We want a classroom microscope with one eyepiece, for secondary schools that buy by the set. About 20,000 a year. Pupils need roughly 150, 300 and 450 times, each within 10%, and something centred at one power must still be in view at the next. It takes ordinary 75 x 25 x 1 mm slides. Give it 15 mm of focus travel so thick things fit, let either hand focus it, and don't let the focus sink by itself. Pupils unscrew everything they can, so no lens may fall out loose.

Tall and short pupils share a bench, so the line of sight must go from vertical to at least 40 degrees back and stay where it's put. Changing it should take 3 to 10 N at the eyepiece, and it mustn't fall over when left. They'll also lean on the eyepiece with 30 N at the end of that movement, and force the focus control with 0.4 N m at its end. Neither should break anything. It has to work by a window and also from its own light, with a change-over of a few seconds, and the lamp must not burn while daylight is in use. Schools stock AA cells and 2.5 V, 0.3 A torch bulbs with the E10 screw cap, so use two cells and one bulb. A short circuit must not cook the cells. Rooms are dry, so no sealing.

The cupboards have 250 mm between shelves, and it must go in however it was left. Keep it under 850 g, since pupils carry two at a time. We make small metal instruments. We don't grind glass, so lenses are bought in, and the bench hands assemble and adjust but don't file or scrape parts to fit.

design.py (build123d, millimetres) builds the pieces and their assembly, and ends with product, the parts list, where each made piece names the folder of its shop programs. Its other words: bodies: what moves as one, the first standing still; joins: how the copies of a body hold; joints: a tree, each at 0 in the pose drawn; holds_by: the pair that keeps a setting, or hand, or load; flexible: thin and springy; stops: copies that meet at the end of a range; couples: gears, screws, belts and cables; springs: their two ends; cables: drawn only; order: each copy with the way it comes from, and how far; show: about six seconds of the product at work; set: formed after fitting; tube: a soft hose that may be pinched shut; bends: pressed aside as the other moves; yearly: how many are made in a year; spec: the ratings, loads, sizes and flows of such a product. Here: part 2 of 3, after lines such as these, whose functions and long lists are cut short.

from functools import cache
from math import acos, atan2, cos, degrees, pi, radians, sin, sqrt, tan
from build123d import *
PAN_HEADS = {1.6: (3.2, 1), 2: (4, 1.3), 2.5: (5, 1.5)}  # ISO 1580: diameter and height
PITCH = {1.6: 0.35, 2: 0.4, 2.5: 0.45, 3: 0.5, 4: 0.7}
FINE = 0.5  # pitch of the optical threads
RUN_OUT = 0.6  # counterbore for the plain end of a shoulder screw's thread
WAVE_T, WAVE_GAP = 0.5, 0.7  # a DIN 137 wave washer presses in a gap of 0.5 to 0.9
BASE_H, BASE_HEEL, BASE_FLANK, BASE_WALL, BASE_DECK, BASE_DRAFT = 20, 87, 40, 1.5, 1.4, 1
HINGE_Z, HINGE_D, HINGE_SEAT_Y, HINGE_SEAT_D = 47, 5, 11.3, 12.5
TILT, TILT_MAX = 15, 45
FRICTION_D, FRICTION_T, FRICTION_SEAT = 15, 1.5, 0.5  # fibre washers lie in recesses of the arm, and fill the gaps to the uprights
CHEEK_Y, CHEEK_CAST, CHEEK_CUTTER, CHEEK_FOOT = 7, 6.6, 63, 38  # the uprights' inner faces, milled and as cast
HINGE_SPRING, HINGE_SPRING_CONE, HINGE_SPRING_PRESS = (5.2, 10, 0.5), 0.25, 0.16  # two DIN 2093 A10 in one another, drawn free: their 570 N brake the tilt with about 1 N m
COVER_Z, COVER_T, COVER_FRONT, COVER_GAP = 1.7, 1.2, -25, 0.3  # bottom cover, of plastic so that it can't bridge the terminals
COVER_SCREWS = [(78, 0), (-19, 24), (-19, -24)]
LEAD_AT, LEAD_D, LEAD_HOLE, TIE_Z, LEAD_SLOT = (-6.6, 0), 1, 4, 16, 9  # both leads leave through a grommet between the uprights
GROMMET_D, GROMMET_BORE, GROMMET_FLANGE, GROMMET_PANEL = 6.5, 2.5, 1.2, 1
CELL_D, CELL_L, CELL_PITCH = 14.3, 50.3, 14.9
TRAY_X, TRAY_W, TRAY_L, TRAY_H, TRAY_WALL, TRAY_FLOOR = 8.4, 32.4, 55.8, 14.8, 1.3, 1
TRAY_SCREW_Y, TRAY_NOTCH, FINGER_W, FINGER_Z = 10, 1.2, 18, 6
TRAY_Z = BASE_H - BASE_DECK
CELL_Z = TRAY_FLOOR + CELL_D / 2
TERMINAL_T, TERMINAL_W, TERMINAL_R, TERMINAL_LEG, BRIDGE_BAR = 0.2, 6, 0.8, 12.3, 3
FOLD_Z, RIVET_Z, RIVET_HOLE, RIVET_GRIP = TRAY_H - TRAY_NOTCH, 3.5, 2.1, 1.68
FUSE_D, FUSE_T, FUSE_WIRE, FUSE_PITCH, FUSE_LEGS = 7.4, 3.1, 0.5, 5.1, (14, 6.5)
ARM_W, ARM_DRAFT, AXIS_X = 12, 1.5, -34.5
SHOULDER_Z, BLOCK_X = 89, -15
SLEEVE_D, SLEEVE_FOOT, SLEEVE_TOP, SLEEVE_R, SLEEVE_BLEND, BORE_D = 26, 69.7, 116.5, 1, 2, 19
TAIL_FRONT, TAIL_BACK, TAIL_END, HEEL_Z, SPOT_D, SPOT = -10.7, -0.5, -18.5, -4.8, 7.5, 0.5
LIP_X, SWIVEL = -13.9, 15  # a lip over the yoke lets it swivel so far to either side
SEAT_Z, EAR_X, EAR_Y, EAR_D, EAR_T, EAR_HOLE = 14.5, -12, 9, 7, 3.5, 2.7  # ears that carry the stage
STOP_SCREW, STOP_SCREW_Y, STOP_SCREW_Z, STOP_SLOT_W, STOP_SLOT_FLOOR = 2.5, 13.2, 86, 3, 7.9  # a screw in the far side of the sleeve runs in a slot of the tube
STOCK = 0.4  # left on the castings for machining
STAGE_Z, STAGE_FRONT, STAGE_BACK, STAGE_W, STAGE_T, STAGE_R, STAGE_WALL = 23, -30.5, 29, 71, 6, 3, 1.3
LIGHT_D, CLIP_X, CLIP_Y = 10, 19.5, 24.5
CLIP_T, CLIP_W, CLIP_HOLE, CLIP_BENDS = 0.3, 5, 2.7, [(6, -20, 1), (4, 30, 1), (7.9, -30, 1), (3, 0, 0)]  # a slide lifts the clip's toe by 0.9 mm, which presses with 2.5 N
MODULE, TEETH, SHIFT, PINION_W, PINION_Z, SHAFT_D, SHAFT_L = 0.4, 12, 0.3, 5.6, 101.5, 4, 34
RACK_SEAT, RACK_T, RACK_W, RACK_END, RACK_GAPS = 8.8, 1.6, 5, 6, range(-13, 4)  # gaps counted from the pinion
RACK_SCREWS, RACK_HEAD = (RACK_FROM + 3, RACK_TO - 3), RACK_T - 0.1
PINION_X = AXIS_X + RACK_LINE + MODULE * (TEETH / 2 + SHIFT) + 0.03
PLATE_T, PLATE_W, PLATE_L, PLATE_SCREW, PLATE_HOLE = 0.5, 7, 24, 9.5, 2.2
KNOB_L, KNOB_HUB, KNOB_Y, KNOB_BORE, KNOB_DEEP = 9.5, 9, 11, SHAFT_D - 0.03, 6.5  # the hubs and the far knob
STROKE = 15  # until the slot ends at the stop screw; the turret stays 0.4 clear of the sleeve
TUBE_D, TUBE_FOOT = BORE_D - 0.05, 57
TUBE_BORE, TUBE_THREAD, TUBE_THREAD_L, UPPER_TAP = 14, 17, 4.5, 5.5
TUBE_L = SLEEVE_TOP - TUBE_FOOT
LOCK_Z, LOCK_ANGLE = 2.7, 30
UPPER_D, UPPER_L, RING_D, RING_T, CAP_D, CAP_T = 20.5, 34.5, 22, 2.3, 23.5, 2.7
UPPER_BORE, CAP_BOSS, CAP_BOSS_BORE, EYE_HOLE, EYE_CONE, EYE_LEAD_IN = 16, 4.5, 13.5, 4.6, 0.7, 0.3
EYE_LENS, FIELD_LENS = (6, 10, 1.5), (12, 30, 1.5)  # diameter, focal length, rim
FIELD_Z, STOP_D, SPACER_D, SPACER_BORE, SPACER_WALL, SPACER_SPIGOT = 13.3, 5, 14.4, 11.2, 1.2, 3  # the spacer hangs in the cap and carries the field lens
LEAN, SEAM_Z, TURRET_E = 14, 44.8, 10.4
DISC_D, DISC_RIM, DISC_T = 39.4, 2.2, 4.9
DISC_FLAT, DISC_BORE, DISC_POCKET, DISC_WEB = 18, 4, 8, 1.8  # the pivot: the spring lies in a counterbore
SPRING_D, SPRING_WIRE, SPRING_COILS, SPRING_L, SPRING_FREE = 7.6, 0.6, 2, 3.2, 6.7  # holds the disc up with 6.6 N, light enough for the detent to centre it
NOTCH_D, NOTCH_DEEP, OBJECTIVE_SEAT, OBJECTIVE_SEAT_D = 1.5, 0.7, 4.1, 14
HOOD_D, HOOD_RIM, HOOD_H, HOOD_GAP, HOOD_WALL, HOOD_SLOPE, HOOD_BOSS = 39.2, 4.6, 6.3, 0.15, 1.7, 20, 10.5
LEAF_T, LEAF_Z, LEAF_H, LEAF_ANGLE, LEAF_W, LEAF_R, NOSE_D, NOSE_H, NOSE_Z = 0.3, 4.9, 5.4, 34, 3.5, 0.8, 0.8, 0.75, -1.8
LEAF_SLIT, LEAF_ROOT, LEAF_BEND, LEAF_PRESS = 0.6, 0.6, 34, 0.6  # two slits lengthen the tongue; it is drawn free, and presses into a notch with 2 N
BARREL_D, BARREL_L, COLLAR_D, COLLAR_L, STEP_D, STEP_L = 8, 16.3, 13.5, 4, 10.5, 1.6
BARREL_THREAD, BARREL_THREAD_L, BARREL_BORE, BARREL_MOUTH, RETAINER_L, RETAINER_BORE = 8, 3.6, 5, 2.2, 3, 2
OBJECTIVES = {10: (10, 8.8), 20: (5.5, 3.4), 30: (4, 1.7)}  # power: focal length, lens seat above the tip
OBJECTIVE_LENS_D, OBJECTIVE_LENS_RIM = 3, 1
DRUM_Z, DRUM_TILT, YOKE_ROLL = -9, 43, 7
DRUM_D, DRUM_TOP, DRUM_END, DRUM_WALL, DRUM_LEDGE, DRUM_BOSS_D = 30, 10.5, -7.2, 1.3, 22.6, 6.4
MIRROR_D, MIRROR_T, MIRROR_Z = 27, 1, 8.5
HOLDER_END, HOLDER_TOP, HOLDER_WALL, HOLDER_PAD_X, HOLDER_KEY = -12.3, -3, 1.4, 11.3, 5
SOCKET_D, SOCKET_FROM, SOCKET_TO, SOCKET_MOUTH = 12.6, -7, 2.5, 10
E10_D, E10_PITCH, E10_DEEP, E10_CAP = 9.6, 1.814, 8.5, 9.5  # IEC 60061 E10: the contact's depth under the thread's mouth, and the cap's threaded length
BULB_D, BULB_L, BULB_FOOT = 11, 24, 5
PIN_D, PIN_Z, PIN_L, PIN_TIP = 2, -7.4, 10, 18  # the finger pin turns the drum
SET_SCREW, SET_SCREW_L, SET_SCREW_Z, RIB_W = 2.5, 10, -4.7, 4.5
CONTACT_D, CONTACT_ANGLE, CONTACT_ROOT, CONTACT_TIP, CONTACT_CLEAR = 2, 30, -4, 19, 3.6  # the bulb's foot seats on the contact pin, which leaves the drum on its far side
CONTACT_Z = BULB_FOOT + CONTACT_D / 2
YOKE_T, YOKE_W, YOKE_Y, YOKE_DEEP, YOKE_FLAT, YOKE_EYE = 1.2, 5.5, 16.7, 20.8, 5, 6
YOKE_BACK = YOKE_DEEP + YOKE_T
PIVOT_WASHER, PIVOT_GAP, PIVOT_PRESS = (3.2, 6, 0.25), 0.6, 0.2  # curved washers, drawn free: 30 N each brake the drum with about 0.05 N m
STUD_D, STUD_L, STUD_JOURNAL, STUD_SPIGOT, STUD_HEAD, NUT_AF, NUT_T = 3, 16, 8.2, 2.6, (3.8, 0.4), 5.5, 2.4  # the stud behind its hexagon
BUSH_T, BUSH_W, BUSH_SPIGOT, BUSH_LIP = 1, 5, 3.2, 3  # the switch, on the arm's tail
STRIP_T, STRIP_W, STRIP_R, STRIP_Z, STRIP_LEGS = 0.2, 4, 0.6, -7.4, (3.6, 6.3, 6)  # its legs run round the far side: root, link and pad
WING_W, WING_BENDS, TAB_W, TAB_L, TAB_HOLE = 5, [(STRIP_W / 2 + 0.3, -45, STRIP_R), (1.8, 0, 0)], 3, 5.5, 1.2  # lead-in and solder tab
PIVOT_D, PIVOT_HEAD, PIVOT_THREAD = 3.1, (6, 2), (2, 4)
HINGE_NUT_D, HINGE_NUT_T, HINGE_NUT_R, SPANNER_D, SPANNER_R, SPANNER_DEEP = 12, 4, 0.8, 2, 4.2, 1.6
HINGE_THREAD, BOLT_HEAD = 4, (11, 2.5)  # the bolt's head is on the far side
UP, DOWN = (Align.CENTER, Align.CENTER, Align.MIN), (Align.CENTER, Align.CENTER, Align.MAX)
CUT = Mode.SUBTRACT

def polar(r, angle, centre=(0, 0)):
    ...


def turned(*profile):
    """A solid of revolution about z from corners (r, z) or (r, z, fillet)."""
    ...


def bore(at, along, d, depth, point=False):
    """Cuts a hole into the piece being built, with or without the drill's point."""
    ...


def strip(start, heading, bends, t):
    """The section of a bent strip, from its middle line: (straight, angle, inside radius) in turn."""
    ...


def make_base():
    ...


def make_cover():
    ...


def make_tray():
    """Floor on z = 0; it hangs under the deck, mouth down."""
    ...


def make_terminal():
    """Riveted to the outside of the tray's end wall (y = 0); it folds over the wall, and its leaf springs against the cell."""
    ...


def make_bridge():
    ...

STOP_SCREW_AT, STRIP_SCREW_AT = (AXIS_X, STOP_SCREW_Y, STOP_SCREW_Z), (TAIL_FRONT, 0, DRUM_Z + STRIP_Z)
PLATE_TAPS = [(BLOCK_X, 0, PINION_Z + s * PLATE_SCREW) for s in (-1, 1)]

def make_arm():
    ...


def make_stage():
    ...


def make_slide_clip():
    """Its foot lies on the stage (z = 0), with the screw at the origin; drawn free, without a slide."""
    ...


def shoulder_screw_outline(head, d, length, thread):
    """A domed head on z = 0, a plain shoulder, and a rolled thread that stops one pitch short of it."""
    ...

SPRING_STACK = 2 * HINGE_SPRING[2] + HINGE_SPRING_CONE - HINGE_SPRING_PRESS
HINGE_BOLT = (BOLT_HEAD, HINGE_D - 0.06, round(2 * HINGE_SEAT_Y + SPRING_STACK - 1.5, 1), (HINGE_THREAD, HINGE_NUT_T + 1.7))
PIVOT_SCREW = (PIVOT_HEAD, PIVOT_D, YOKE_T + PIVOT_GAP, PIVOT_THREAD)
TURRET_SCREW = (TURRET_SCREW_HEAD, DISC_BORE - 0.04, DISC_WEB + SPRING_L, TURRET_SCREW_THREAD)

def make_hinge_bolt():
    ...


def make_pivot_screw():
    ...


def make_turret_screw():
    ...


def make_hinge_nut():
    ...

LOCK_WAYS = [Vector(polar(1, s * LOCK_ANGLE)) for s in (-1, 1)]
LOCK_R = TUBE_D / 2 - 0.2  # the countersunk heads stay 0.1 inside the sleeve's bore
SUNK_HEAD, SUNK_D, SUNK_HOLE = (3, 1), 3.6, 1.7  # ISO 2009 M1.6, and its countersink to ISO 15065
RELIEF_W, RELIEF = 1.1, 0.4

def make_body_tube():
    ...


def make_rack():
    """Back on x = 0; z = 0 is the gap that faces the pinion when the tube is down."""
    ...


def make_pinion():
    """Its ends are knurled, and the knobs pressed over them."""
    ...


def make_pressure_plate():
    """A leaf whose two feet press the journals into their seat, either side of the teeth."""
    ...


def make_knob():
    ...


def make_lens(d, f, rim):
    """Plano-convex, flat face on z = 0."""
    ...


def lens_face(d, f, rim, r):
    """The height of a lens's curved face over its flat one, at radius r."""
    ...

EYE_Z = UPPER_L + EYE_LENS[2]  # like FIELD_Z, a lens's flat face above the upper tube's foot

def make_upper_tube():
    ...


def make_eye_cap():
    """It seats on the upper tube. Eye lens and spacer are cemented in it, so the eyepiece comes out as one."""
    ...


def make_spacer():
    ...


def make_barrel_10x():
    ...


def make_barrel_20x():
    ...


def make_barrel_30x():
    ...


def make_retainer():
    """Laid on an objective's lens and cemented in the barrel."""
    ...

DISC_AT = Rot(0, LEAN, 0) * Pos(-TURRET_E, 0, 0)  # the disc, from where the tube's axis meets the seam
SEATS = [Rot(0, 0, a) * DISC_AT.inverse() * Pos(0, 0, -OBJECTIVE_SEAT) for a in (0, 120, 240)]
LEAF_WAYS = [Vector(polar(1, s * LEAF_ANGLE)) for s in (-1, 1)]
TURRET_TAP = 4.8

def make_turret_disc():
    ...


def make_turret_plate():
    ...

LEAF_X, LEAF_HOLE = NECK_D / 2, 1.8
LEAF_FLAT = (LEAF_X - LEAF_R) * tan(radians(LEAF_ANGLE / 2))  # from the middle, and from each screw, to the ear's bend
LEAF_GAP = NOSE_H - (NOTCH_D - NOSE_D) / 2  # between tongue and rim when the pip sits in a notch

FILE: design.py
NOSE_AT = (DISC_AT * Pos(DISC_D / 2 + LEAF_GAP - LEAF_PRESS, 0, NOSE_Z)).position
LEAF_KNEE = (LEAF_X - NOSE_AT.X - LEAF_R * (1 - cos(radians(LEAF_BEND)))) / sin(radians(LEAF_BEND))  # from the nose to the tongue's bend

LEAF_SHANK = LEAF_Z - NOSE_AT.Z - LEAF_KNEE * cos(radians(LEAF_BEND)) - LEAF_R * sin(radians(LEAF_BEND))


def make_detent_leaf():
    """Two ears hug the neck; a pip on the tongue drops into the disc's notches."""
    x, t = LEAF_X + LEAF_T / 2, LEAF_T
    with BuildPart() as leaf:
        for side in (-1, 1):
            extrude(Pos(0, 0, LEAF_Z) * strip((x, 0), 90 * side, [(LEAF_FLAT, side * LEAF_ANGLE, LEAF_R), (LEAF_FLAT, 0, 0)], t), LEAF_H / 2, dir=(0, 0, 1), both=True)
        for way in LEAF_WAYS:
            with Locations(Plane(way * LEAF_X + Vector(0, 0, LEAF_Z), z_dir=way)):
                Cylinder(LEAF_H / 2, t, align=UP)
                Cylinder(LEAF_HOLE / 2, t, align=UP, mode=CUT)
        with BuildSketch(Plane.YZ.offset(LEAF_X)):
            with Locations(*[(s * (LEAF_W + LEAF_SLIT) / 2, LEAF_Z + LEAF_ROOT - LEAF_H / 2) for s in (-1, 1)]):
                SlotCenterToCenter(LEAF_H, LEAF_SLIT, rotation=90)
        extrude(amount=t, mode=CUT)
        extrude(Plane.XZ * strip((x, LEAF_Z), -90, [(LEAF_SHANK, -LEAF_BEND, LEAF_R), (LEAF_KNEE, 0, 0)], t), LEAF_W / 2, dir=(0, 1, 0), both=True)
        with Locations(Pos(NOSE_AT) * Rot(0, LEAF_BEND - 90, 0) * Pos(0, 0, -t)):
            Cylinder(LEAF_W / 2, t, align=UP)
            for z, mode in ((t, Mode.ADD), (0, CUT)):
                with Locations((0, 0, z)):
                    Cone(NOSE_D / 2 + NOSE_H, NOSE_D / 2, NOSE_H, align=UP, mode=mode)
    return leaf.part


def make_turret_spring():
    return make_washer(SPRING_D - 2 * SPRING_WIRE, SPRING_D, SPRING_L)


# ---------------------------------------------------------------- mirror and lamp

DRUM_LIP = MIRROR_Z - DRUM_WALL  # underside of the mirror's ledge
DRUM_TAP, SET_SCREW_TAP = 5.2, 3.4
CONTACT_WAY = Vector(polar(1, 180 - CONTACT_ANGLE))  # it points at the contact strip when the bulb faces the stage
CONTACT_END = CONTACT_WAY * CONTACT_ROOT + Vector(0, 0, CONTACT_Z)
TOWER_R, TOWER_Z = SOCKET_D / 2 + HOLDER_WALL, BULB_FOOT + 0.3  # the holder's boss round the socket, and its roof, which backs the contact pin
E10_MOUTH = BULB_FOOT - E10_DEEP


@cache
def drum_casting():
    r, inside = DRUM_D / 2, DRUM_D / 2 - DRUM_WALL
    with BuildPart() as drum:
        add(turned((inside - 0.1, DRUM_END), (r - 0.13, DRUM_END), (r, 0), (r - 0.18, DRUM_TOP, 0.5), (MIRROR_D / 2 + 0.25, DRUM_TOP, 0.4), (MIRROR_D / 2 + 0.1, MIRROR_Z),
                   (DRUM_LEDGE / 2, MIRROR_Z), (DRUM_LEDGE / 2 + 0.05, DRUM_LIP), (inside - 0.45, DRUM_LIP, 0.4)))
        for side in (-1, 1):
            with Locations(Plane((0, side * (inside + 0.1), 0), z_dir=(0, side, 0))):
                boss = YOKE_Y + STOCK - inside - 0.1
                add(turned((0, 0), (DRUM_BOSS_D / 2, 0), (DRUM_BOSS_D / 2, boss - 0.15), (0, boss)))
            with BuildSketch(Plane.XY.offset(DRUM_END)):  # ribs take the threads
                with Locations((0, side * (inside - 0.8))):
                    RectangleRounded(RIB_W, 2.6, 0.8)
            extrude(amount=DRUM_LIP - DRUM_END + 0.2, taper=-1)
        with BuildSketch(Plane.YZ.offset(inside - 1)):  # notch for the holder's key
            with Locations((0, DRUM_END)):
                Trapezoid(HOLDER_KEY + 0.3, 2.4, 87, align=(Align.CENTER, Align.MIN))
        extrude(amount=3, mode=CUT)
    return drum.part


def make_drum():
    with BuildPart() as drum:
        add(drum_casting())
        for side in (-1, 1):
            bore((0, side * YOKE_Y, 0), (0, side, 0), DRUM_BOSS_D + 1, 1)
            bore((0, 0, 0), (0, side, 0), PIVOT_THREAD[0], YOKE_Y)
            bore((0, side * YOKE_Y, 0), (0, -side, 0), PIVOT_THREAD[0] + 0.4, RUN_OUT)
            bore((0, 0, SET_SCREW_Z), (0, side, 0), SET_SCREW, DRUM_D)
        bore(CONTACT_END, CONTACT_WAY, CONTACT_CLEAR, DRUM_D)
    return drum.part


@cache
def holder_moulding():
    r, plug, w = DRUM_D / 2 - 0.3, DRUM_D / 2 - DRUM_WALL - 0.25, HOLDER_WALL
    s, floor, roof = SOCKET_D / 2 - 0.04, HOLDER_END + w, TOWER_Z + w
    with BuildPart() as holder:
        add(turned((s + 0.5, HOLDER_END), (r - 0.5, HOLDER_END, 2), (r, DRUM_END), (plug, DRUM_END), (plug - 0.1, HOLDER_TOP), (plug - w + 0.1, HOLDER_TOP), (plug - w, floor, 0.7),
                   (TOWER_R + 0.4, floor, 0.7), (TOWER_R - 0.1, roof, 1.5), (0, roof), (0, TOWER_Z), (s - 0.6, TOWER_Z, 0.4), (s - 0.55, SOCKET_TO), (s, SOCKET_TO), (s, E10_MOUTH), (s + 0.25, E10_MOUTH - 0.5)))
        with BuildSketch(Plane.XY.offset(TOWER_Z)):  # rib over the contact pin
            RectangleRounded(2 * TOWER_R - 1, 2 * CONTACT_D, 0.5, rotation=-CONTACT_ANGLE)
        extrude(amount=MIRROR_Z - 0.4 - TOWER_Z, taper=1)
        with BuildSketch(Plane.XY.offset(DRUM_END)):  # key in the drum's notch
            Circle(r)
            with Locations((r, 0)):
                Rectangle(4, HOLDER_KEY, mode=Mode.INTERSECT)
        extrude(amount=2.2, taper=3)
        with BuildSketch(Plane.XY.offset(floor - 0.5)):  # pad for the finger pin
            Circle(plug - 0.5)
            split(bisect_by=Plane.YZ.offset(HOLDER_PAD_X - 0.05))
        extrude(amount=HOLDER_TOP - floor + 0.5, taper=0.6)
        with BuildSketch(Plane.XY.offset(DRUM_END)):  # gaps for the drum's ribs
            with GridLocations(0, 2 * plug, 1, 2):
                Rectangle(RIB_W + 0.5, 5)
        extrude(amount=HOLDER_TOP - DRUM_END, taper=-1, mode=CUT)
    return holder.part


def make_lamp_holder():
    with BuildPart() as holder:
        add(holder_moulding())
        bore((DRUM_D / 2, 0, PIN_Z), (-1, 0, 0), PIN_D, DRUM_D / 2 - HOLDER_PAD_X + 0.5)
        bore((0, DRUM_D / 2, SET_SCREW_Z), (0, -1, 0), SET_SCREW + 0.3, DRUM_D)
        bore(CONTACT_END + CONTACT_WAY * DRUM_D, -CONTACT_WAY, CONTACT_D, DRUM_D, point=True)  # its end sets the pin's depth
    return holder.part


def make_socket():
    """Knurled outside and pressed onto the holder's shoulder; its mouth clears the cap's plain collar."""
    r, mouth = SOCKET_D / 2, SOCKET_MOUTH / 2
    return turned((mouth, SOCKET_FROM), (r, SOCKET_FROM), (r, SOCKET_TO - 0.3), (r - 0.3, SOCKET_TO), (E10_D / 2, SOCKET_TO), (E10_D / 2, E10_MOUTH), (mouth, E10_MOUTH))


CONTACT_R, CONTACT_L = (CONTACT_D + 0.02) / 2, CONTACT_TIP - CONTACT_ROOT  # glass-filled nylon bears no more interference; the knurl does the holding
CONTACT_OUTLINE = [(0, 0), (CONTACT_R - 0.2, 0), (CONTACT_R, 0.4), (CONTACT_R, CONTACT_L, 0.9), (0, CONTACT_L)]


def make_contact_pin():
    """Knurled where it is pressed into the holder."""
    return turned(*CONTACT_OUTLINE)


YOKE_R = YOKE_Y - YOKE_FLAT
YOKE_BENDS = [(YOKE_DEEP - YOKE_R, 90, YOKE_R), (2 * YOKE_FLAT, 90, YOKE_R), (YOKE_DEEP - YOKE_R, 0, 0)]
YOKE_HOLE = PIVOT_D + 0.15


def make_yoke():
    with BuildPart() as yoke:
        extrude(strip((0, -YOKE_Y - YOKE_T / 2), 0, YOKE_BENDS, YOKE_T), YOKE_W / 2, dir=(0, 0, 1), both=True)
        for side in (-1, 1):
            with Locations(Plane((0, side * YOKE_Y, 0), z_dir=(0, side, 0))):
                Cylinder(YOKE_EYE / 2, YOKE_T, align=UP)
                Cylinder(YOKE_HOLE / 2, YOKE_T, align=UP, mode=CUT)
        bore((YOKE_DEEP, 0, 0), (1, 0, 0), STUD_SPIGOT, YOKE_T)
    return yoke.part


TAIL_X, TAIL_Z = TAIL_FRONT - AXIS_X, TAIL_END - DRUM_Z  # the tail's front and end, from the drum's middle
STUD_COLLAR = TAIL_X + SPOT - YOKE_BACK


def stud_shank():
    """Journal and rolled thread, from the collar's face (z = 0) down."""
    return shoulder_screw_outline(STUD_HEAD, STUD_D, STUD_JOURNAL, (STUD_D, STUD_L - STUD_JOURNAL))[3:]


def make_yoke_stud(riveted=True):
    """Its knurled spigot is pressed into the yoke, up to the hexagon, and riveted over."""
    head_d, head_h = STUD_HEAD
    with BuildPart() as stud:
        add(turned((0, 0), *stud_shank()))
        with BuildSketch():
            RegularPolygon(NUT_AF / 2, 6, major_radius=False)
        extrude(amount=STUD_COLLAR)
        Cylinder(STUD_SPIGOT / 2, STUD_COLLAR + YOKE_T, align=UP)
        with Locations((0, 0, STUD_COLLAR + YOKE_T)):
            d = head_d if riveted else STUD_SPIGOT
            Cylinder(d / 2, head_h * (head_d / d) ** 2, align=UP)
    return stud.part

def make_contact_bush():
    """Insulates the strip from the arm and the screw. Its lip lies under the tail, and keeps bush and strip from turning."""
    with BuildPart() as bush:
        with BuildSketch(Plane.XZ) as section:
            front, top, foot = TAIL_X - BUSH_T, STRIP_Z + BUSH_W / 2, TAIL_Z - BUSH_T
            Polygon((front, foot), (TAIL_X + BUSH_LIP, foot), (TAIL_X + BUSH_LIP, TAIL_Z), (TAIL_X, TAIL_Z), (TAIL_X, top), (front, top), align=None)
            fillet(section.vertices().sort_by_distance((front, foot, 0))[0], STRIP_R + 0.1)
        extrude(amount=BUSH_W / 2, both=True)
        with Locations(Plane((front, 0, STRIP_Z), z_dir=(-1, 0, 0))):
            Cylinder(BUSH_SPIGOT / 2, STRIP_T, align=UP)
        bore((TAIL_X, 0, STRIP_Z), (-1, 0, 0), 2.1, 2)
    return bush.part


STRIP_X, STRIP_TURNS = TAIL_X - BUSH_T - STRIP_T / 2, (2 * CONTACT_ANGLE, -CONTACT_ANGLE)
STRIP_CUTS = [(STRIP_R + STRIP_T / 2) * tan(radians(abs(a) / 2)) for a in STRIP_TURNS]  # what each bend takes from its two legs
STRIP_BENDS = [(STRIP_LEGS[0] - STRIP_CUTS[0], STRIP_TURNS[0], STRIP_R), (STRIP_LEGS[1] - sum(STRIP_CUTS), STRIP_TURNS[1], STRIP_R), (STRIP_LEGS[2] - STRIP_CUTS[1], 0, 0)]
TAB_BENDS = [(STRIP_Z - TAIL_Z + BUSH_T + 0.05 - STRIP_R, 90, STRIP_R), (TAB_L, 0, 0)]
TAB_EYE = Vector(STRIP_X + STRIP_T / 2 + STRIP_R + TAB_L - TAB_W / 2, 0, TAIL_Z - BUSH_T - 0.05 - STRIP_T)


def make_contact_strip():
    """The switch: within about 10 degrees of the bulb facing the stage, the pin wipes onto its pad and bends it by up to a millimetre."""
    pad = polar(STRIP_LEGS[2] - WING_W / 2, 90 + CONTACT_ANGLE, polar(STRIP_LEGS[1], 90 + STRIP_TURNS[0], (STRIP_X, STRIP_LEGS[0])))
    with BuildPart() as contact:
        extrude(Pos(0, 0, STRIP_Z) * strip((STRIP_X, 0), 90, STRIP_BENDS, STRIP_T), STRIP_W / 2, dir=(0, 0, 1), both=True)
        extrude(Pos(*pad, STRIP_Z) * Rot(90, CONTACT_ANGLE, 0) * strip((0, 0), 90, WING_BENDS, STRIP_T), WING_W / 2, both=True)
        extrude(Plane.XZ * strip((STRIP_X, STRIP_Z), -90, TAB_BENDS, STRIP_T), TAB_W / 2, dir=(0, 1, 0), both=True)
        with Locations(Plane((STRIP_X, 0, STRIP_Z), z_dir=(1, 0, 0))):
            Cylinder(BUSH_W / 2, STRIP_T)
            Cylinder(BUSH_SPIGOT / 2 + 0.05, STRIP_T, mode=CUT)
        bore(TAB_EYE, (0, 0, 1), TAB_HOLE, STRIP_T)
    return contact.part


# ---------------------------------------------------------------- bought parts

def make_screw(d, length):
    """ISO 1580 slotted pan head."""
    pitch, (head_d, head_h) = PITCH[d], PAN_HEADS[d]
    with BuildPart() as screw:
        add(turned((0, head_h), (head_d / 2, head_h, head_h / 2), (head_d / 2, 0), (d / 2, 0), (d / 2, pitch / 2 - length), (d / 2 - pitch / 2, -length), (0, -length)))
        with Locations((0, 0, head_h)):
            Box(2 * head_d, d / 4, head_h, mode=CUT)
    return screw.part


def make_sunk_screw(length):
    """ISO 2009 M1.6; the head's top is z = 0."""
    r, k = SUNK_HEAD[0] / 2, SUNK_HEAD[1]
    with BuildPart() as screw:
        add(turned((0, 0), (r, 0), (r, r - SUNK_D / 2), (SUNK_D / 2 - k, -k), (SUNK_D / 2 - k, -length), (0, -length)))
        Box(2 * SUNK_D, 0.4, 0.7, mode=CUT)
    return screw.part


def make_washer(hole, d, t):
    return turned((hole / 2, 0), (d / 2, 0), (d / 2, t), (hole / 2, t))


def make_pivot_washer():
    """Curved about one axis; its two edges stand on z = 0."""
    hole, d, t = PIVOT_WASHER
    free = PIVOT_GAP + PIVOT_PRESS
    with BuildPart() as washer:
        with BuildSketch(Plane.XZ):
            with BuildLine():
                SagittaArc((-d / 2, t / 2), (d / 2, t / 2), free - t)
            trace(line_width=t)
        extrude(amount=d, both=True)
        add(make_washer(hole, d, free), mode=Mode.INTERSECT)
    return washer.part


def make_disc_spring():
    hole, d, t = HINGE_SPRING
    return turned((d / 2, 0), (d / 2, t), (hole / 2, t + HINGE_SPRING_CONE), (hole / 2, HINGE_SPRING_CONE))


def make_nut():
    with BuildPart() as nut:
        with BuildSketch():
            RegularPolygon(NUT_AF / 2, 6, major_radius=False)
            Circle(STUD_D / 2, mode=CUT)
        extrude(amount=NUT_T)
    return nut.part


def make_set_screw():
    """ISO 4026; its top is z = 0."""
    r = SET_SCREW / 2
    with BuildPart() as screw:
        add(turned((0, 0), (r, 0), (r, 0.3 - SET_SCREW_L), (r - 0.3, -SET_SCREW_L), (0, -SET_SCREW_L)))
        with BuildSketch():
            RegularPolygon(1.3 / 2, 6, major_radius=False)
        extrude(amount=-2, mode=CUT)
    return screw.part


def make_finger_pin():
    # Its three grooves are left off
    return turned((0, 0), (PIN_D / 2, 0, 0.4), (PIN_D / 2, PIN_L, 0.7), (0, PIN_L))


def make_cell():
    return turned((0, 0), (CELL_D / 2, 0, 0.4), (CELL_D / 2, CELL_L - 1.2, 0.4), (2.55, CELL_L - 1.2), (2.55, CELL_L), (0, CELL_L))


TAG_T, TAG_RING, TAG_BEND, TAG_TAIL, TAG_W = 0.3, 5.5, 4.5, 7.5, 3
TAG_EYE = (TAG_BEND, 0, TAG_TAIL - TAG_W / 2)


def make_solder_tag():
    """M3, its tail bent up."""
    with BuildPart() as tag:
        Cylinder(TAG_RING / 2, TAG_T, align=UP)
        extrude(Plane.XZ * strip((0, TAG_T / 2), 0, [(TAG_BEND - 1.5 * TAG_T, 90, TAG_T), (TAG_TAIL - 1.5 * TAG_T, 0, 0)], TAG_T), TAG_W / 2, dir=(0, 1, 0), both=True)
        bore((0, 0, 0), (0, 0, 1), STUD_D + 0.2, TAG_T)
        bore(Vector(TAG_EYE) - Vector(TAG_T, 0, 0), (1, 0, 0), 1.4, 2 * TAG_T)
    return tag.part


def make_rivet():
    """DIN 7340, 2 x 0.3, as set; its flange lies on z = 0."""
    return turned((0.7, 0.3), (1.5, 0.3), (1.5, 0), (1, 0), (1, -RIVET_GRIP), (1.4, -RIVET_GRIP), (1.4, -RIVET_GRIP - 0.4), (0.7, -RIVET_GRIP - 0.4))


def make_fuse():
    """Radial PTC; the legs run along x, cut to length."""
    with BuildPart() as fuse:
        add(turned((0, -FUSE_T / 2), (FUSE_D / 2, -FUSE_T / 2, 1), (FUSE_D / 2, FUSE_T / 2, 1), (0, FUSE_T / 2)))
        for side, length in zip((-1, 1), FUSE_LEGS):
            with Locations(Plane.YZ * Pos(side * FUSE_PITCH / 2)):
                Cylinder(FUSE_WIRE / 2, length, align=UP)
    return fuse.part


def make_grommet():
    """The panel's outer face is z = 0."""
    r, groove, f, t = GROMMET_D / 2, LEAD_HOLE / 2, GROMMET_FLANGE, GROMMET_PANEL
    return turned((GROMMET_BORE / 2, f, 0.2), (r, f, 0.5), (r, 0), (groove, 0), (groove, -t), (r, -t), (r, -t - f, 0.5), (GROMMET_BORE / 2, -t - f, 0.2))


def make_cable_tie():
    """Drawn tight round both leads, which run along z; it bears on the grommet when they are pulled."""
    with BuildPart() as tie:
        add(make_washer(2 * LEAD_D, 2 * LEAD_D + 1.6, 1.8))
        with Locations((-1.3, -LEAD_D - 1.7, 1.8)):
            Box(3.6, 2.8, 3.4, align=DOWN)
    return tie.part


def make_mirror():
    return turned((0, 0), (MIRROR_D / 2, 0), (MIRROR_D / 2, MIRROR_T), (0, MIRROR_T))


def make_bulb():
    # Glass and cap are one solid
    middle, collar = BULB_FOOT - BULB_L + BULB_D / 2, BULB_FOOT - 13
    with BuildPart() as bulb:
        with Locations((0, 0, middle)):
            Sphere(BULB_D / 2)
        add(turned((0, middle), (4.2, middle), (4.2, collar), (E10_D / 2, collar), (E10_D / 2, BULB_FOOT - 2.5), (2, BULB_FOOT - 0.8), (1.5, BULB_FOOT), (0, BULB_FOOT)))
    return bulb.part


# ---------------------------------------------------------------- places

def facing(at, way, turn=0):
    return Location(Plane(at, z_dir=way)) * Rot(0, 0, turn)


FLIP = Rot(180, 0, 0)
ARM = Pos(0, 0, HINGE_Z) * Rot(0, TILT, 0)
TUBE = ARM * Pos(AXIS_X, 0, 0)
UPPER = TUBE * Pos(0, 0, SLEEVE_TOP)
NECK = TUBE * Pos(0, 0, SEAM_Z)
DISC = NECK * DISC_AT
PINION = ARM * Pos(PINION_X, 0, PINION_Z) * Rot(90, 0, 0)
SWITCH = TUBE * Pos(0, 0, DRUM_Z)
YOKE = SWITCH * Rot(YOKE_ROLL, 0, 0)
SWIVEL_NUT = YOKE * Pos(TAIL_BACK - AXIS_X - SPOT + WAVE_GAP) * Rot(0, 90, 0) * Rot(0, 0, 90)
TAG = SWIVEL_NUT * Pos(0, 0, NUT_T)
DRUM = YOKE * Rot(0, -DRUM_TILT, 0)
TRAY = Pos(TRAY_X, 0, TRAY_Z) * FLIP
TERMINALS = [TRAY * Rot(0, 0, a) * Pos(s * CELL_PITCH / 2, TRAY_L / 2) for a in (180, 0) for s in (1, -1)]  # plus, minus, and the bridge's two
FUSE = Pos(TRAY_X - CELL_PITCH / 2 + 1 - FUSE_LEGS[0], TRAY_L / 2 + TERMINAL_T + FUSE_WIRE / 2, TRAY_Z - CELL_Z + FUSE_PITCH / 2) * Rot(90, 0, 0)
BARRELS = dict(zip((20, 30, 10), (DISC * seat for seat in SEATS)))
LENS_SEATS = {p: at * Pos(0, 0, OBJECTIVES[p][1] - BARREL_L) for p, at in BARRELS.items()}
X, Y, Z = (1, 0, 0), (0, 1, 0), (0, 0, 1)

if __name__ == "__main__":
    screw_25x5, screw_25x8, screw_2x4, screw_16x4 = make_screw(2.5, 5), make_screw(2.5, 8), make_screw(2, 4), make_screw(1.6, 4)
    rack_screw, lock_screw, pivot_screw = make_sunk_screw(3), make_sunk_screw(4), make_pivot_screw()
    friction_washer, disc_spring, pivot_washer = make_washer(5.3, FRICTION_D, FRICTION_T), make_disc_spring(), make_pivot_washer()
    rivet, nut, set_screw = make_rivet(), make_nut(), make_set_screw()
    knob, terminal, cell, retainer, slide_clip = make_knob(), make_terminal(), make_cell(), make_retainer(), make_slide_clip()
    lenses = {p: (OBJECTIVE_LENS_D, f, OBJECTIVE_LENS_RIM) for p, (f, _) in OBJECTIVES.items()}
    assembly = Compound(children=[
        Location() * make_base(),  # Base-1
        Pos(0, 0, COVER_Z) * make_cover(),  # Cover-1
        *[Pos(x, y, COVER_Z) * FLIP * screw_25x5 for x, y in COVER_SCREWS],  # Cover screw
        TRAY * make_tray(),  # Battery tray-1
        *[TRAY * Pos(0, s * TRAY_SCREW_Y, TRAY_FLOOR) * screw_25x5 for s in (-1, 1)],  # Tray screw
        *[place * terminal for place in TERMINALS[:2]],  # Cell terminal
        TRAY * Pos(0, TRAY_L / 2) * make_bridge(),  # Bridge strip-1
        *[place * facing((0, TERMINAL_T - RIVET_GRIP, RIVET_Z), (0, -1, 0)) * rivet for place in TERMINALS],  # Terminal rivet
        FUSE * make_fuse(),  # Fuse-1
        Pos(*LEAD_AT, BASE_H) * make_grommet(),  # Grommet-1
        Pos(*LEAD_AT, TIE_Z) * make_cable_tie(),  # Cable tie-1
        *[TRAY * facing((s * CELL_PITCH / 2, -s * CELL_L / 2, CELL_Z), (0, s, 0)) * cell for s in (-1, 1)],  # Cell
        facing((0, HINGE_SEAT_Y + SPRING_STACK, HINGE_Z), Y) * make_hinge_bolt(),  # Hinge bolt-1
        *[facing((0, HINGE_SEAT_Y + k * HINGE_SPRING[2], HINGE_Z), Y) * disc_spring for k in (0, 1)],  # Hinge spring
        Pos(0, -HINGE_SEAT_Y, HINGE_Z) * Rot(90, 0, -28) * make_hinge_nut(),  # Hinge nut-1
        *[facing((0, s * (CHEEK_Y - FRICTION_T), HINGE_Z), (0, s, 0)) * friction_washer for s in (-1, 1)],  # Hinge washer
        ARM * make_arm(),  # Arm-1
        TUBE * Pos(0, 0, STAGE_Z) * make_stage(),  # Stage-1
        *[ARM * Pos(EAR_X, s * EAR_Y, SEAT_Z - EAR_T) * FLIP * screw_25x8 for s in (-1, 1)],  # Stage screw
        *[TUBE * Pos(CLIP_X, s * CLIP_Y, STAGE_Z) * slide_clip for s in (-1, 1)],  # Slide clip
        *[TUBE * Pos(CLIP_X, s * CLIP_Y, STAGE_Z + CLIP_T) * screw_25x5 for s in (-1, 1)],  # Clip screw
        PINION * make_pinion(),  # Pinion shaft-1
        *[PINION * facing((0, 0, s * KNOB_Y), (0, 0, s)) * knob for s in (1, -1)],  # Knob
        ARM * Pos(BLOCK_X, 0, PINION_Z) * make_pressure_plate(),  # Pressure plate-1
        *[ARM * Pos(PLATE_T) * facing(at, X) * screw_2x4 for at in PLATE_TAPS],  # Plate screw
        ARM * facing(STOP_SCREW_AT, Y) * screw_25x5,  # Stop screw-1
        TUBE * Pos(0, 0, TUBE_FOOT) * make_body_tube(),  # Body tube-1
        TUBE * Pos(RACK_SEAT, 0, PINION_Z) * make_rack(),  # Rack-1
        *[TUBE * facing((RACK_SEAT + RACK_HEAD, 0, PINION_Z + z), X) * rack_screw for z in RACK_SCREWS],  # Rack screw
        UPPER * make_upper_tube(),  # Upper tube-1
        UPPER * Pos(0, 0, FIELD_Z) * FLIP * make_lens(*FIELD_LENS),  # Field lens-1
        UPPER * Pos(0, 0, FIELD_Z) * make_spacer(),  # Eyepiece spacer-1
        UPPER * Pos(0, 0, EYE_Z) * FLIP * make_lens(*EYE_LENS),  # Eye lens-1
        UPPER * Pos(0, 0, UPPER_L) * make_eye_cap(),  # Eye cap-1
        NECK * make_turret_plate(),  # Turret plate-1
        *[TUBE * Pos(0, 0, TUBE_FOOT + LOCK_Z) * facing(way * LOCK_R, way) * lock_screw for way in LOCK_WAYS],  # Neck screw
        NECK * make_detent_leaf(),  # Detent leaf-1
        *[NECK * Pos(0, 0, LEAF_Z) * facing(way * (LEAF_X + LEAF_T), way) * screw_16x4 for way in LEAF_WAYS],  # Leaf screw
        DISC * make_turret_disc(),  # Turret disc-1
        DISC * Pos(0, 0, -DISC_WEB - SPRING_L) * make_turret_spring(),  # Turret spring-1
        DISC * Pos(0, 0, -DISC_WEB - SPRING_L) * FLIP * make_turret_screw(),  # Turret screw-1
        BARRELS[10] * make_barrel_10x(),  # Barrel 10x-1
        BARRELS[20] * make_barrel_20x(),  # Barrel 20x-1
        BARRELS[30] * make_barrel_30x(),  # Barrel 30x-1
        LENS_SEATS[10] * make_lens(*lenses[10]),  # Lens 10x-1
        LENS_SEATS[20] * make_lens(*lenses[20]),  # Lens 20x-1
        LENS_SEATS[30] * make_lens(*lenses[30]),  # Lens 30x-1
        *[LENS_SEATS[p] * Pos(0, 0, lens_face(*lenses[p], RETAINER_BORE / 2)) * retainer for p in OBJECTIVES],  # Lens retainer
        SWITCH * make_contact_bush(),  # Contact bush-1
        SWITCH * make_contact_strip(),  # Contact strip-1
        SWITCH * facing((STRIP_X - STRIP_T / 2, 0, STRIP_Z), (-1, 0, 0)) * make_washer(2.2, 5, 0.3),  # Insulating washer-1
        SWITCH * facing((STRIP_X - STRIP_T / 2 - 0.3, 0, STRIP_Z), (-1, 0, 0)) * make_screw(2, 6),  # Strip screw-1

        YOKE * make_yoke(),  # Yoke-1
        YOKE * Pos(TAIL_X + SPOT) * Rot(0, -90, 0) * Rot(0, 0, 90) * make_yoke_stud(),  # Yoke stud-1
        SWIVEL_NUT * Pos(0, 0, -WAVE_GAP) * make_washer(3.2, 7, WAVE_T),  # Swivel washer-1
        *[place * nut for place in (SWIVEL_NUT, TAG * Pos(0, 0, TAG_T))],  # Swivel nut
        TAG * make_solder_tag(),  # Solder tag-1

        *[DRUM * Pos(0, s * (YOKE_Y + YOKE_T), 0) * Rot(-90 * s, 0, 0) * pivot_washer for s in (-1, 1)],  # Pivot washer
        *[DRUM * Pos(0, s * (YOKE_Y + YOKE_T + PIVOT_GAP), 0) * Rot(-90 * s, 0, -15) * pivot_screw for s in (-1, 1)],  # Pivot screw
        DRUM * make_drum(),  # Drum-1
        DRUM * Pos(0, 0, MIRROR_Z) * make_mirror(),  # Mirror-1
        DRUM * make_lamp_holder(),  # Lamp holder-1
        DRUM * make_socket(),  # Lamp socket-1
        DRUM * make_bulb(),  # Bulb-1
        DRUM * facing(CONTACT_END, CONTACT_WAY) * make_contact_pin(),  # Contact pin-1
        DRUM * facing((PIN_TIP - PIN_L, 0, PIN_Z), X) * make_finger_pin(),  # Finger pin-1
        *[DRUM * facing((0, s * (SOCKET_D / 2 + SET_SCREW_L), SET_SCREW_Z), (0, s, 0)) * set_screw for s in (-1, 1)],  # Socket screw
    ])


def at(place, *point):
    return list((place * Pos(*point)).position)


def way(place, *direction):
    return list((place * Pos(*direction)).position - place.position)


def thread(male, d, pitch, start, end):
    return {"male": male, "d": d, "pitch": pitch, "from": list(start), "to": list(end)}


def made(folder, material, finish, *threads, **more):
    return {"folder": folder, "material": material, "finish": finish, "threads": list(threads), **more}


def screw(d, length):
    return {"bought": f"slotted pan head screw ISO 1580 M{d}x{length}", "material": "steel", "finish": "nickel", "threads": [thread(True, d, PITCH[d], (0, 0, 0), (0, 0, -length))]}


def sunk_screw(length):
    return {"bought": f"slotted countersunk screw ISO 2009 M1.6x{length}", "material": "steel", "finish": "nickel", "threads": [thread(True, 1.6, PITCH[1.6], (0, 0, -1), (0, 0, -length))]}


def rolled(head, d, length, screw_thread):
    m, thread_l = screw_thread
    return thread(True, m, PITCH[m], (0, 0, -length - PITCH[m]), (0, 0, -length - thread_l))


def lens(d, f, note=", ground to order"):
    return {"bought": f"singlet lens {d} mm, plano-convex, f {f} mm, glass" + note, "material": "glass", "finish": "clear glass"}


def lead(start, y, z, *end):
    """From its terminal round the tray's corner at height z, and up through the cable tie and the grommet."""
    through = [start, ([-4, LEAD_Y, z], [-1, 0, 0]), ([LEAD_X, LEAD_Y - 7, z], NEAR), ([LEAD_X, 8, z], NEAR), *[([LEAD_AT[0], y, h], Z) for h in (TIE_Z - 1, BASE_H + 2)]]
    return {"d": LEAD_D, "finish": "black rubber", "through": [*[["base", *point] for point in through], *end]}


def put(*copies, side=None, travel=20):
    return {"put": list(copies), **({"from": side, "travel": travel} if side else {})}


def group(name, *steps):
    return {"group": name, "steps": list(steps)}


ALONG, DOWNWARD, BACK, FRONT = way(ARM, 0, 0, 1), way(ARM, 0, 0, -1), way(ARM, 1, 0, 0), way(ARM, -1, 0, 0)
NEAR, FAR, BELOW = [0, -1, 0], [0, 1, 0], [0, 0, -1]
RISE = pi * MODULE * TEETH / 360  # mm of focus a degree of the knob
LAMP_ON = 180 - DRUM_TILT  # the drum is turned over, and the bulb faces the stage
SWIVEL_RANGE = [-SWIVEL - YOKE_ROLL, SWIVEL - YOKE_ROLL]
LEAD_Y, LEAD_X, LEAD_Z = TRAY_L / 2 + 3, TRAY_X - TRAY_W / 2 - 1.2, 6  # the leads' way round the tray
PAINT, BRONZE, BRASS = "#15181a paint", "phosphor bronze", "brass C360"

product = {
    "name": "Student microscope with turret, mirror and lamp",
    "yearly": 20000,
    "pieces": {
        "Base": made("base", "zinc", PAINT),
        "Cover": made("cover", "PA6-GF30", "black plastic"),
        "Battery tray": made("battery_tray", "ABS", "black plastic"),
        "Cell terminal": made("cell_terminal", "spring steel", "nickel", flexible=True),
        "Bridge strip": made("bridge_strip", "spring steel", "nickel", flexible=True),
        "Hinge bolt": made("hinge_bolt", "cold-heading steel C10C", "nickel", rolled(*HINGE_BOLT)),
        "Hinge nut": made("hinge_nut", BRASS, "chrome", thread(False, HINGE_THREAD, PITCH[4], (0, 0, 0), (0, 0, HINGE_NUT_T))),
        "Arm": made("arm", "zinc", PAINT),
        "Stage": made("stage", "zinc", PAINT),
        "Slide clip": made("slide_clip", "stainless spring steel 301", "stainless steel", flexible=True),
        "Pinion shaft": made("pinion_shaft", "free-cutting steel 11SMnPb30", "nickel"),
        "Knob": made("knob", "aluminium 6061-T6", "aluminium"),
        "Pressure plate": made("pressure_plate", "stainless spring steel 301", "stainless steel", flexible=True),
        "Body tube": made("body_tube", BRASS, "nickel", thread(True, TUBE_THREAD, FINE, (0, 0, TUBE_L + RELIEF_W), (0, 0, TUBE_L + TUBE_THREAD_L)), inside="black paint"),
        "Rack": made("rack", BRASS, "brass"),
        "Upper tube": made("upper_tube", BRASS, "chrome", *[thread(False, TUBE_THREAD, FINE, (0, 0, z), (0, 0, z + UPPER_TAP)) for z in (0, UPPER_L - UPPER_TAP)], inside="black paint"),
        "Eyepiece spacer": made("eyepiece_spacer", "ABS", "black plastic"),
        "Eye cap": made("eye_cap", "aluminium 6061-T6", "black paint", thread(True, TUBE_THREAD, FINE, (0, 0, -RELIEF_W), (0, 0, -CAP_BOSS))),
        "Turret plate": made("turret_plate", "zinc", "gloss black paint", thread(False, 2.5, PITCH[2.5], at(DISC_AT, 0, 0, HOOD_GAP + RUN_OUT), at(DISC_AT, 0, 0, TURRET_TAP))),
        "Turret disc": made("turret_disc", BRASS, "chrome", *[thread(False, BARREL_THREAD, FINE, seat.position, at(seat, 0, 0, OBJECTIVE_SEAT)) for seat in SEATS]),
        "Turret screw": made("turret_screw", "cold-heading steel C10C", "nickel", rolled(*TURRET_SCREW)),
        "Turret spring": made("turret_spring", "spring steel", "bright steel"),
        "Detent leaf": made("detent_leaf", "stainless steel 420", "stainless steel", flexible=True),
        **{f"Barrel {p}x": made(f"barrel_{p}x", BRASS, "chrome", thread(True, BARREL_THREAD, FINE, (0, 0, RELIEF_W), (0, 0, BARREL_THREAD_L)), inside="black paint") for p in OBJECTIVES},
        "Lens retainer": made("lens_retainer", "ABS", "black plastic"),
        "Yoke": made("yoke", "structural steel S355", "black paint"),  # S355MC strip
        "Yoke stud": made("yoke_stud", "cold-heading steel C10C", "nickel", rolled(STUD_HEAD, STUD_D, STUD_JOURNAL, (STUD_D, STUD_L - STUD_JOURNAL)), set=True),
        "Contact bush": made("contact_bush", "PA6-GF30", "black plastic"),
        "Contact strip": made("contact_strip", BRONZE, "nickel", flexible=True),
        "Pivot screw": made("pivot_screw", "cold-heading steel C10C", "nickel", rolled(*PIVOT_SCREW)),
        "Drum": made("drum", "zinc", "gloss black paint", *[thread(False, 2, PITCH[2], (0, s * (YOKE_Y - RUN_OUT), 0), (0, s * (YOKE_Y - DRUM_TAP), 0)) for s in (-1, 1)],
                     *[thread(False, SET_SCREW, PITCH[SET_SCREW], (0, s * DRUM_D / 2, SET_SCREW_Z), (0, s * (DRUM_D / 2 - SET_SCREW_TAP), SET_SCREW_Z)) for s in (-1, 1)]),
        "Lamp holder": made("lamp_holder", "PA6-GF30", "#e4e2d6 plastic"),
        "Lamp socket": made("lamp_socket", BRASS, "brass", thread(False, E10_D, E10_PITCH, (0, 0, E10_MOUTH), (0, 0, SOCKET_TO))),
        "Contact pin": made("contact_pin", BRONZE, "nickel"),
        "Cover screw": screw(2.5, 5), "Tray screw": screw(2.5, 5), "Clip screw": screw(2.5, 5), "Stop screw": screw(STOP_SCREW, 5), "Stage screw": screw(2.5, 8),
        "Plate screw": {**screw(2, 4), "finish": "blackened steel"}, "Strip screw": screw(2, 6), "Leaf screw": screw(1.6, 4), "Rack screw": sunk_screw(3), "Neck screw": sunk_screw(4),
        "Hinge washer": {"bought": f"friction washer 5.3 x {FRICTION_D} x {FRICTION_T}, vulcanised fibre", "material": "vulcanised fibre", "finish": "black plastic", "grams": 0.3},
        "Hinge spring": {"bought": "disc spring DIN 2093 A, 10 x 5.2 x 0.5, 325 N", "material": "spring steel 51CrV4", "finish": "phosphated, dark grey", "grams": 0.22, "flexible": True},
        "Pivot washer": {"bought": "light curved spring washer 3.2 x 6 x 0.25, 0.8 high, 30 N, nickel-plated", "material": "spring steel", "finish": "nickel", "flexible": True},
        "Swivel washer": {"bought": "DIN137 M3"}, "Swivel nut": {"bought": "ISO4032 M3"}, "Insulating washer": {"bought": "NYLON M2"},
        "Socket screw": {"bought": f"ISO4026 M{SET_SCREW}x{SET_SCREW_L}", "finish": "nickel"},
        "Finger pin": {"bought": f"grooved pin ISO 8740 {PIN_D} x {PIN_L}", "material": "steel", "finish": "bright steel"},
        "Cell": {"bought": "CELL AA", "grams": 23},
        "Terminal rivet": {"bought": "tubular rivet 2 x 0.3 x 3, DIN 7340, steel, grips 1.8", "material": "zinc steel", "finish": "zinc steel", "set": True},
        "Fuse": {"bought": "resettable fuse, radial PTC, 60 V, 0.5 A hold, 1 A trip", "material": "epoxy", "finish": "yellow plastic", "grams": 0.3},
        "Grommet": {"bought": "rubber grommet for a 4 mm hole, 4 x 2.5, 1 mm panel", "material": "rubber", "finish": "black rubber", "grams": 0.1, "flexible": True},
        "Cable tie": {"bought": "miniature nylon cable tie, 1.8 wide, closed and cut off", "material": "pa66", "finish": "natural white nylon", "grams": 0.1},
        "Solder tag": {"bought": "solder tag M3, tail bent up 90 deg", "material": "brass, tinned", "finish": "tinned", "grams": 0.105},
        "Field lens": lens(*FIELD_LENS[:2], ""), "Eye lens": lens(*EYE_LENS[:2], ""),
        **{f"Lens {p}x": lens(OBJECTIVE_LENS_D, f) for p, (f, _) in OBJECTIVES.items()},
        "Mirror": {"bought": f"plane mirror {MIRROR_D} x {MIRROR_T}, aluminised glass", "material": "glass", "finish": "chrome"},
        "Bulb": {"bought": "opal filament bulb E10, 2.5 V 0.3 A 0.75 W", "material": "glass", "finish": "#e8e8e0 plastic", "grams": 1.5, "threads": [thread(True, E10_D, E10_PITCH, (0, 0, BULB_FOOT - E10_CAP), (0, 0, BULB_FOOT - 2.5))]},
    },
    "bodies": {
        "base": ["Base-1"],
        "arm": ["Arm-1", "Hinge washer-1", "Hinge washer-2", "Stage-1", "Stage screw-1", "Stage screw-2", "Slide clip-1", "Slide clip-2", "Clip screw-1", "Clip screw-2", "Pressure plate-1", "Plate screw-1", "Plate screw-2", "Stop screw-1",
                "Contact bush-1", "Contact strip-1", "Insulating washer-1", "Strip screw-1"],
        "pinion": ["Pinion shaft-1", "Knob-1", "Knob-2"],
        "tube": ["Body tube-1", "Rack-1", "Rack screw-1", "Rack screw-2", "Upper tube-1", "Field lens-1", "Eyepiece spacer-1", "Eye lens-1", "Eye cap-1", "Turret plate-1",
                 "Neck screw-1", "Neck screw-2", "Detent leaf-1", "Leaf screw-1", "Leaf screw-2", "Turret spring-1", "Turret screw-1"],
        "turret": ["Turret disc-1", *[f"{kind} {p}x-1" for kind in ("Barrel", "Lens") for p in OBJECTIVES], "Lens retainer-1", "Lens retainer-2", "Lens retainer-3"],
        "yoke": ["Yoke-1", "Yoke stud-1", "Swivel washer-1", "Swivel nut-1", "Swivel nut-2", "Solder tag-1"],
        "drum": ["Drum-1", "Pivot screw-1", "Pivot screw-2", "Pivot washer-1", "Pivot washer-2", "Mirror-1", "Lamp holder-1", "Lamp socket-1", "Bulb-1", "Contact pin-1", "Finger pin-1", "Socket screw-1", "Socket screw-2"],
    },
    "joins": [
        *[[f"Knob-{k}", "Pinion shaft-1", "press"] for k in (1, 2)],
        *[[f"Lens retainer-{k}", f"Barrel {p}x-1", "glue"] for k, p in enumerate(OBJECTIVES, 1)],
        *[[f"Terminal rivet-{k}", leaf, "stake"] for k, leaf in enumerate(("Cell terminal-1", "Cell terminal-2", "Bridge strip-1", "Bridge strip-1"), 1)],
        ["Eye lens-1", "Eye cap-1", "glue"], ["Eyepiece spacer-1", "Eye cap-1", "glue"], ["Field lens-1", "Eyepiece spacer-1", "glue"],
        ["Yoke stud-1", "Yoke-1", "stake"], ["Mirror-1", "Drum-1", "glue"], ["Fuse-1", "Cell terminal-1", "solder"],
        *[[piece, "Lamp holder-1", "press"] for piece in ("Lamp socket-1", "Contact pin-1", "Finger pin-1")],
        # Low-strength thread locker on the pivots; it lets go under a screwdriver or pin spanner
        *[[*pair, "glue"] for pair in (("Pivot screw-1", "Drum-1"), ("Pivot screw-2", "Drum-1"), ("Turret screw-1", "Turret plate-1"), ("Hinge nut-1", "Hinge bolt-1"))],
    ],
    "joints": [
        {"name": "tilt", "type": "hinge", "on": "base", "moves": "arm", "at": [0, 0, HINGE_Z], "axis": FAR, "range": [-TILT, TILT_MAX - TILT], "holds_by": ["Hinge washer-1", "Base-1"]},
        {"name": "knob", "type": "hinge", "on": "arm", "moves": "pinion", "at": list(PINION.position), "axis": FAR, "range": [0, STROKE / RISE], "holds_by": ["Pressure plate-1", "Pinion shaft-1"]},
        {"name": "focus", "type": "slide", "on": "arm", "moves": "tube", "at": list(UPPER.position), "axis": ALONG, "range": [0, STROKE]},
        {"name": "turret", "type": "hinge", "on": "tube", "moves": "turret", "at": list(DISC.position), "axis": way(DISC, 0, 0, 1), "holds_by": ["Detent leaf-1", "Turret disc-1"]},
        {"name": "swivel", "type": "hinge", "on": "arm", "moves": "yoke", "at": list(YOKE.position), "axis": BACK, "range": SWIVEL_RANGE, "holds_by": ["Swivel washer-1", "Arm-1"]},
        {"name": "flip", "type": "hinge", "on": "yoke", "moves": "drum", "at": list(YOKE.position), "axis": way(YOKE, *NEAR), "holds_by": ["Pivot washer-1", "Yoke-1"]},
    ],
    "couples": [{"follows": "focus", "drive": "knob", "ratio": RISE, "between": ["Rack-1", "Pinion shaft-1"]}],
    "stops": [
        *[{"joint": "tilt", "at": a, "between": ["Arm-1", "Base-1"]} for a in (-TILT, TILT_MAX - TILT)],
        {"joint": "focus", "at": 0, "between": ["Upper tube-1", "Arm-1"]}, {"joint": "focus", "at": STROKE, "between": ["Body tube-1", "Stop screw-1"]},
        *[{"joint": "swivel", "at": a, "between": ["Yoke-1", "Arm-1"]} for a in SWIVEL_RANGE],
    ],
    "bends": [["Detent leaf-1", "Turret disc-1"], ["Contact strip-1", "Contact pin-1"], ["Pressure plate-1", "Pinion shaft-1"]],
    "springs": [{"copy": "Turret spring-1", "from": ["tube", at(DISC, 0, 0, -DISC_WEB - SPRING_L)], "to": ["turret", at(DISC, 0, 0, -DISC_WEB)]}],
    # Cells, fuse, lead, strip, contact pin, bulb, socket, set screws, drum, yoke, stud, tag, return lead. Only the drum's two pivots rub:
    # the yoke is nickel-plated and its eyes are free of paint. Both leads are soldered first, and hang slack between the uprights
    "cables": [
        lead((at(FUSE, FUSE_LEGS[1], FUSE_PITCH / 2, -FUSE_WIRE), FAR), -LEAD_D / 2, LEAD_Z, ["arm", at(SWITCH, *TAB_EYE), ALONG]),
        lead((at(TERMINALS[1], 0, TERMINAL_T + 0.5, CELL_Z), [-1, 0, 0]), LEAD_D / 2, LEAD_Z + 2, ["base", [2, 4.7, BASE_H + 5], X], ["yoke", at(TAG, TAG_BEND - 0.6, 0, TAG_EYE[2]), ALONG]),
    ],
    "order": [
        *[group(f"objective {p}", put(f"Barrel {p}x-1"), put(f"Lens {p}x-1", side=way(BARRELS[p], 0, 0, 1)), put(f"Lens retainer-{k}", side=way(BARRELS[p], 0, 0, 1))) for k, p in enumerate(OBJECTIVES, 1)],
        group("turret", put("Turret plate-1"), *[put(c, side=way(DISC, 0, 0, -1)) for c in ("Turret disc-1", "Turret spring-1", "Turret screw-1")], put("Detent leaf-1", side=BACK),
              *[put(f"Leaf screw-{k}", side=way(ARM, *w)) for k, w in enumerate(LEAF_WAYS, 1)], *[put(f"@objective {p}", side=way(BARRELS[p], 0, 0, -1)) for p in OBJECTIVES]),
        group("eyepiece", put("Eye cap-1"), *[put(c, side=DOWNWARD) for c in ("Eye lens-1", "Eyepiece spacer-1", "Field lens-1")]),
        group("tube", put("Body tube-1"), put("Rack-1", side=BACK), put("Rack screw-1", "Rack screw-2", side=BACK)),
        group("lamp", put("Lamp holder-1"), put("Lamp socket-1", side=way(DRUM, 0, 0, -1)), put("Finger pin-1", side=way(DRUM, 1, 0, 0))),
        group("drum", put("Drum-1"), put("@lamp", side=way(DRUM, 0, 0, -1)), put("Socket screw-1", side=way(YOKE, *NEAR)), put("Socket screw-2", side=way(YOKE, *FAR)),
              put("Contact pin-1", side=way(DRUM, *CONTACT_WAY), travel=25), put("Mirror-1", side=way(DRUM, 0, 0, 1)), put("Bulb-1", side=way(DRUM, 0, 0, -1), travel=25)),
        group("yoke", put("Yoke-1"), put("Yoke stud-1", side=BACK), put("@drum", side=FRONT, travel=40),
              *[put(f"Pivot {piece}-{k}", side=way(YOKE, *side)) for k, side in ((1, NEAR), (2, FAR)) for piece in ("washer", "screw")]),
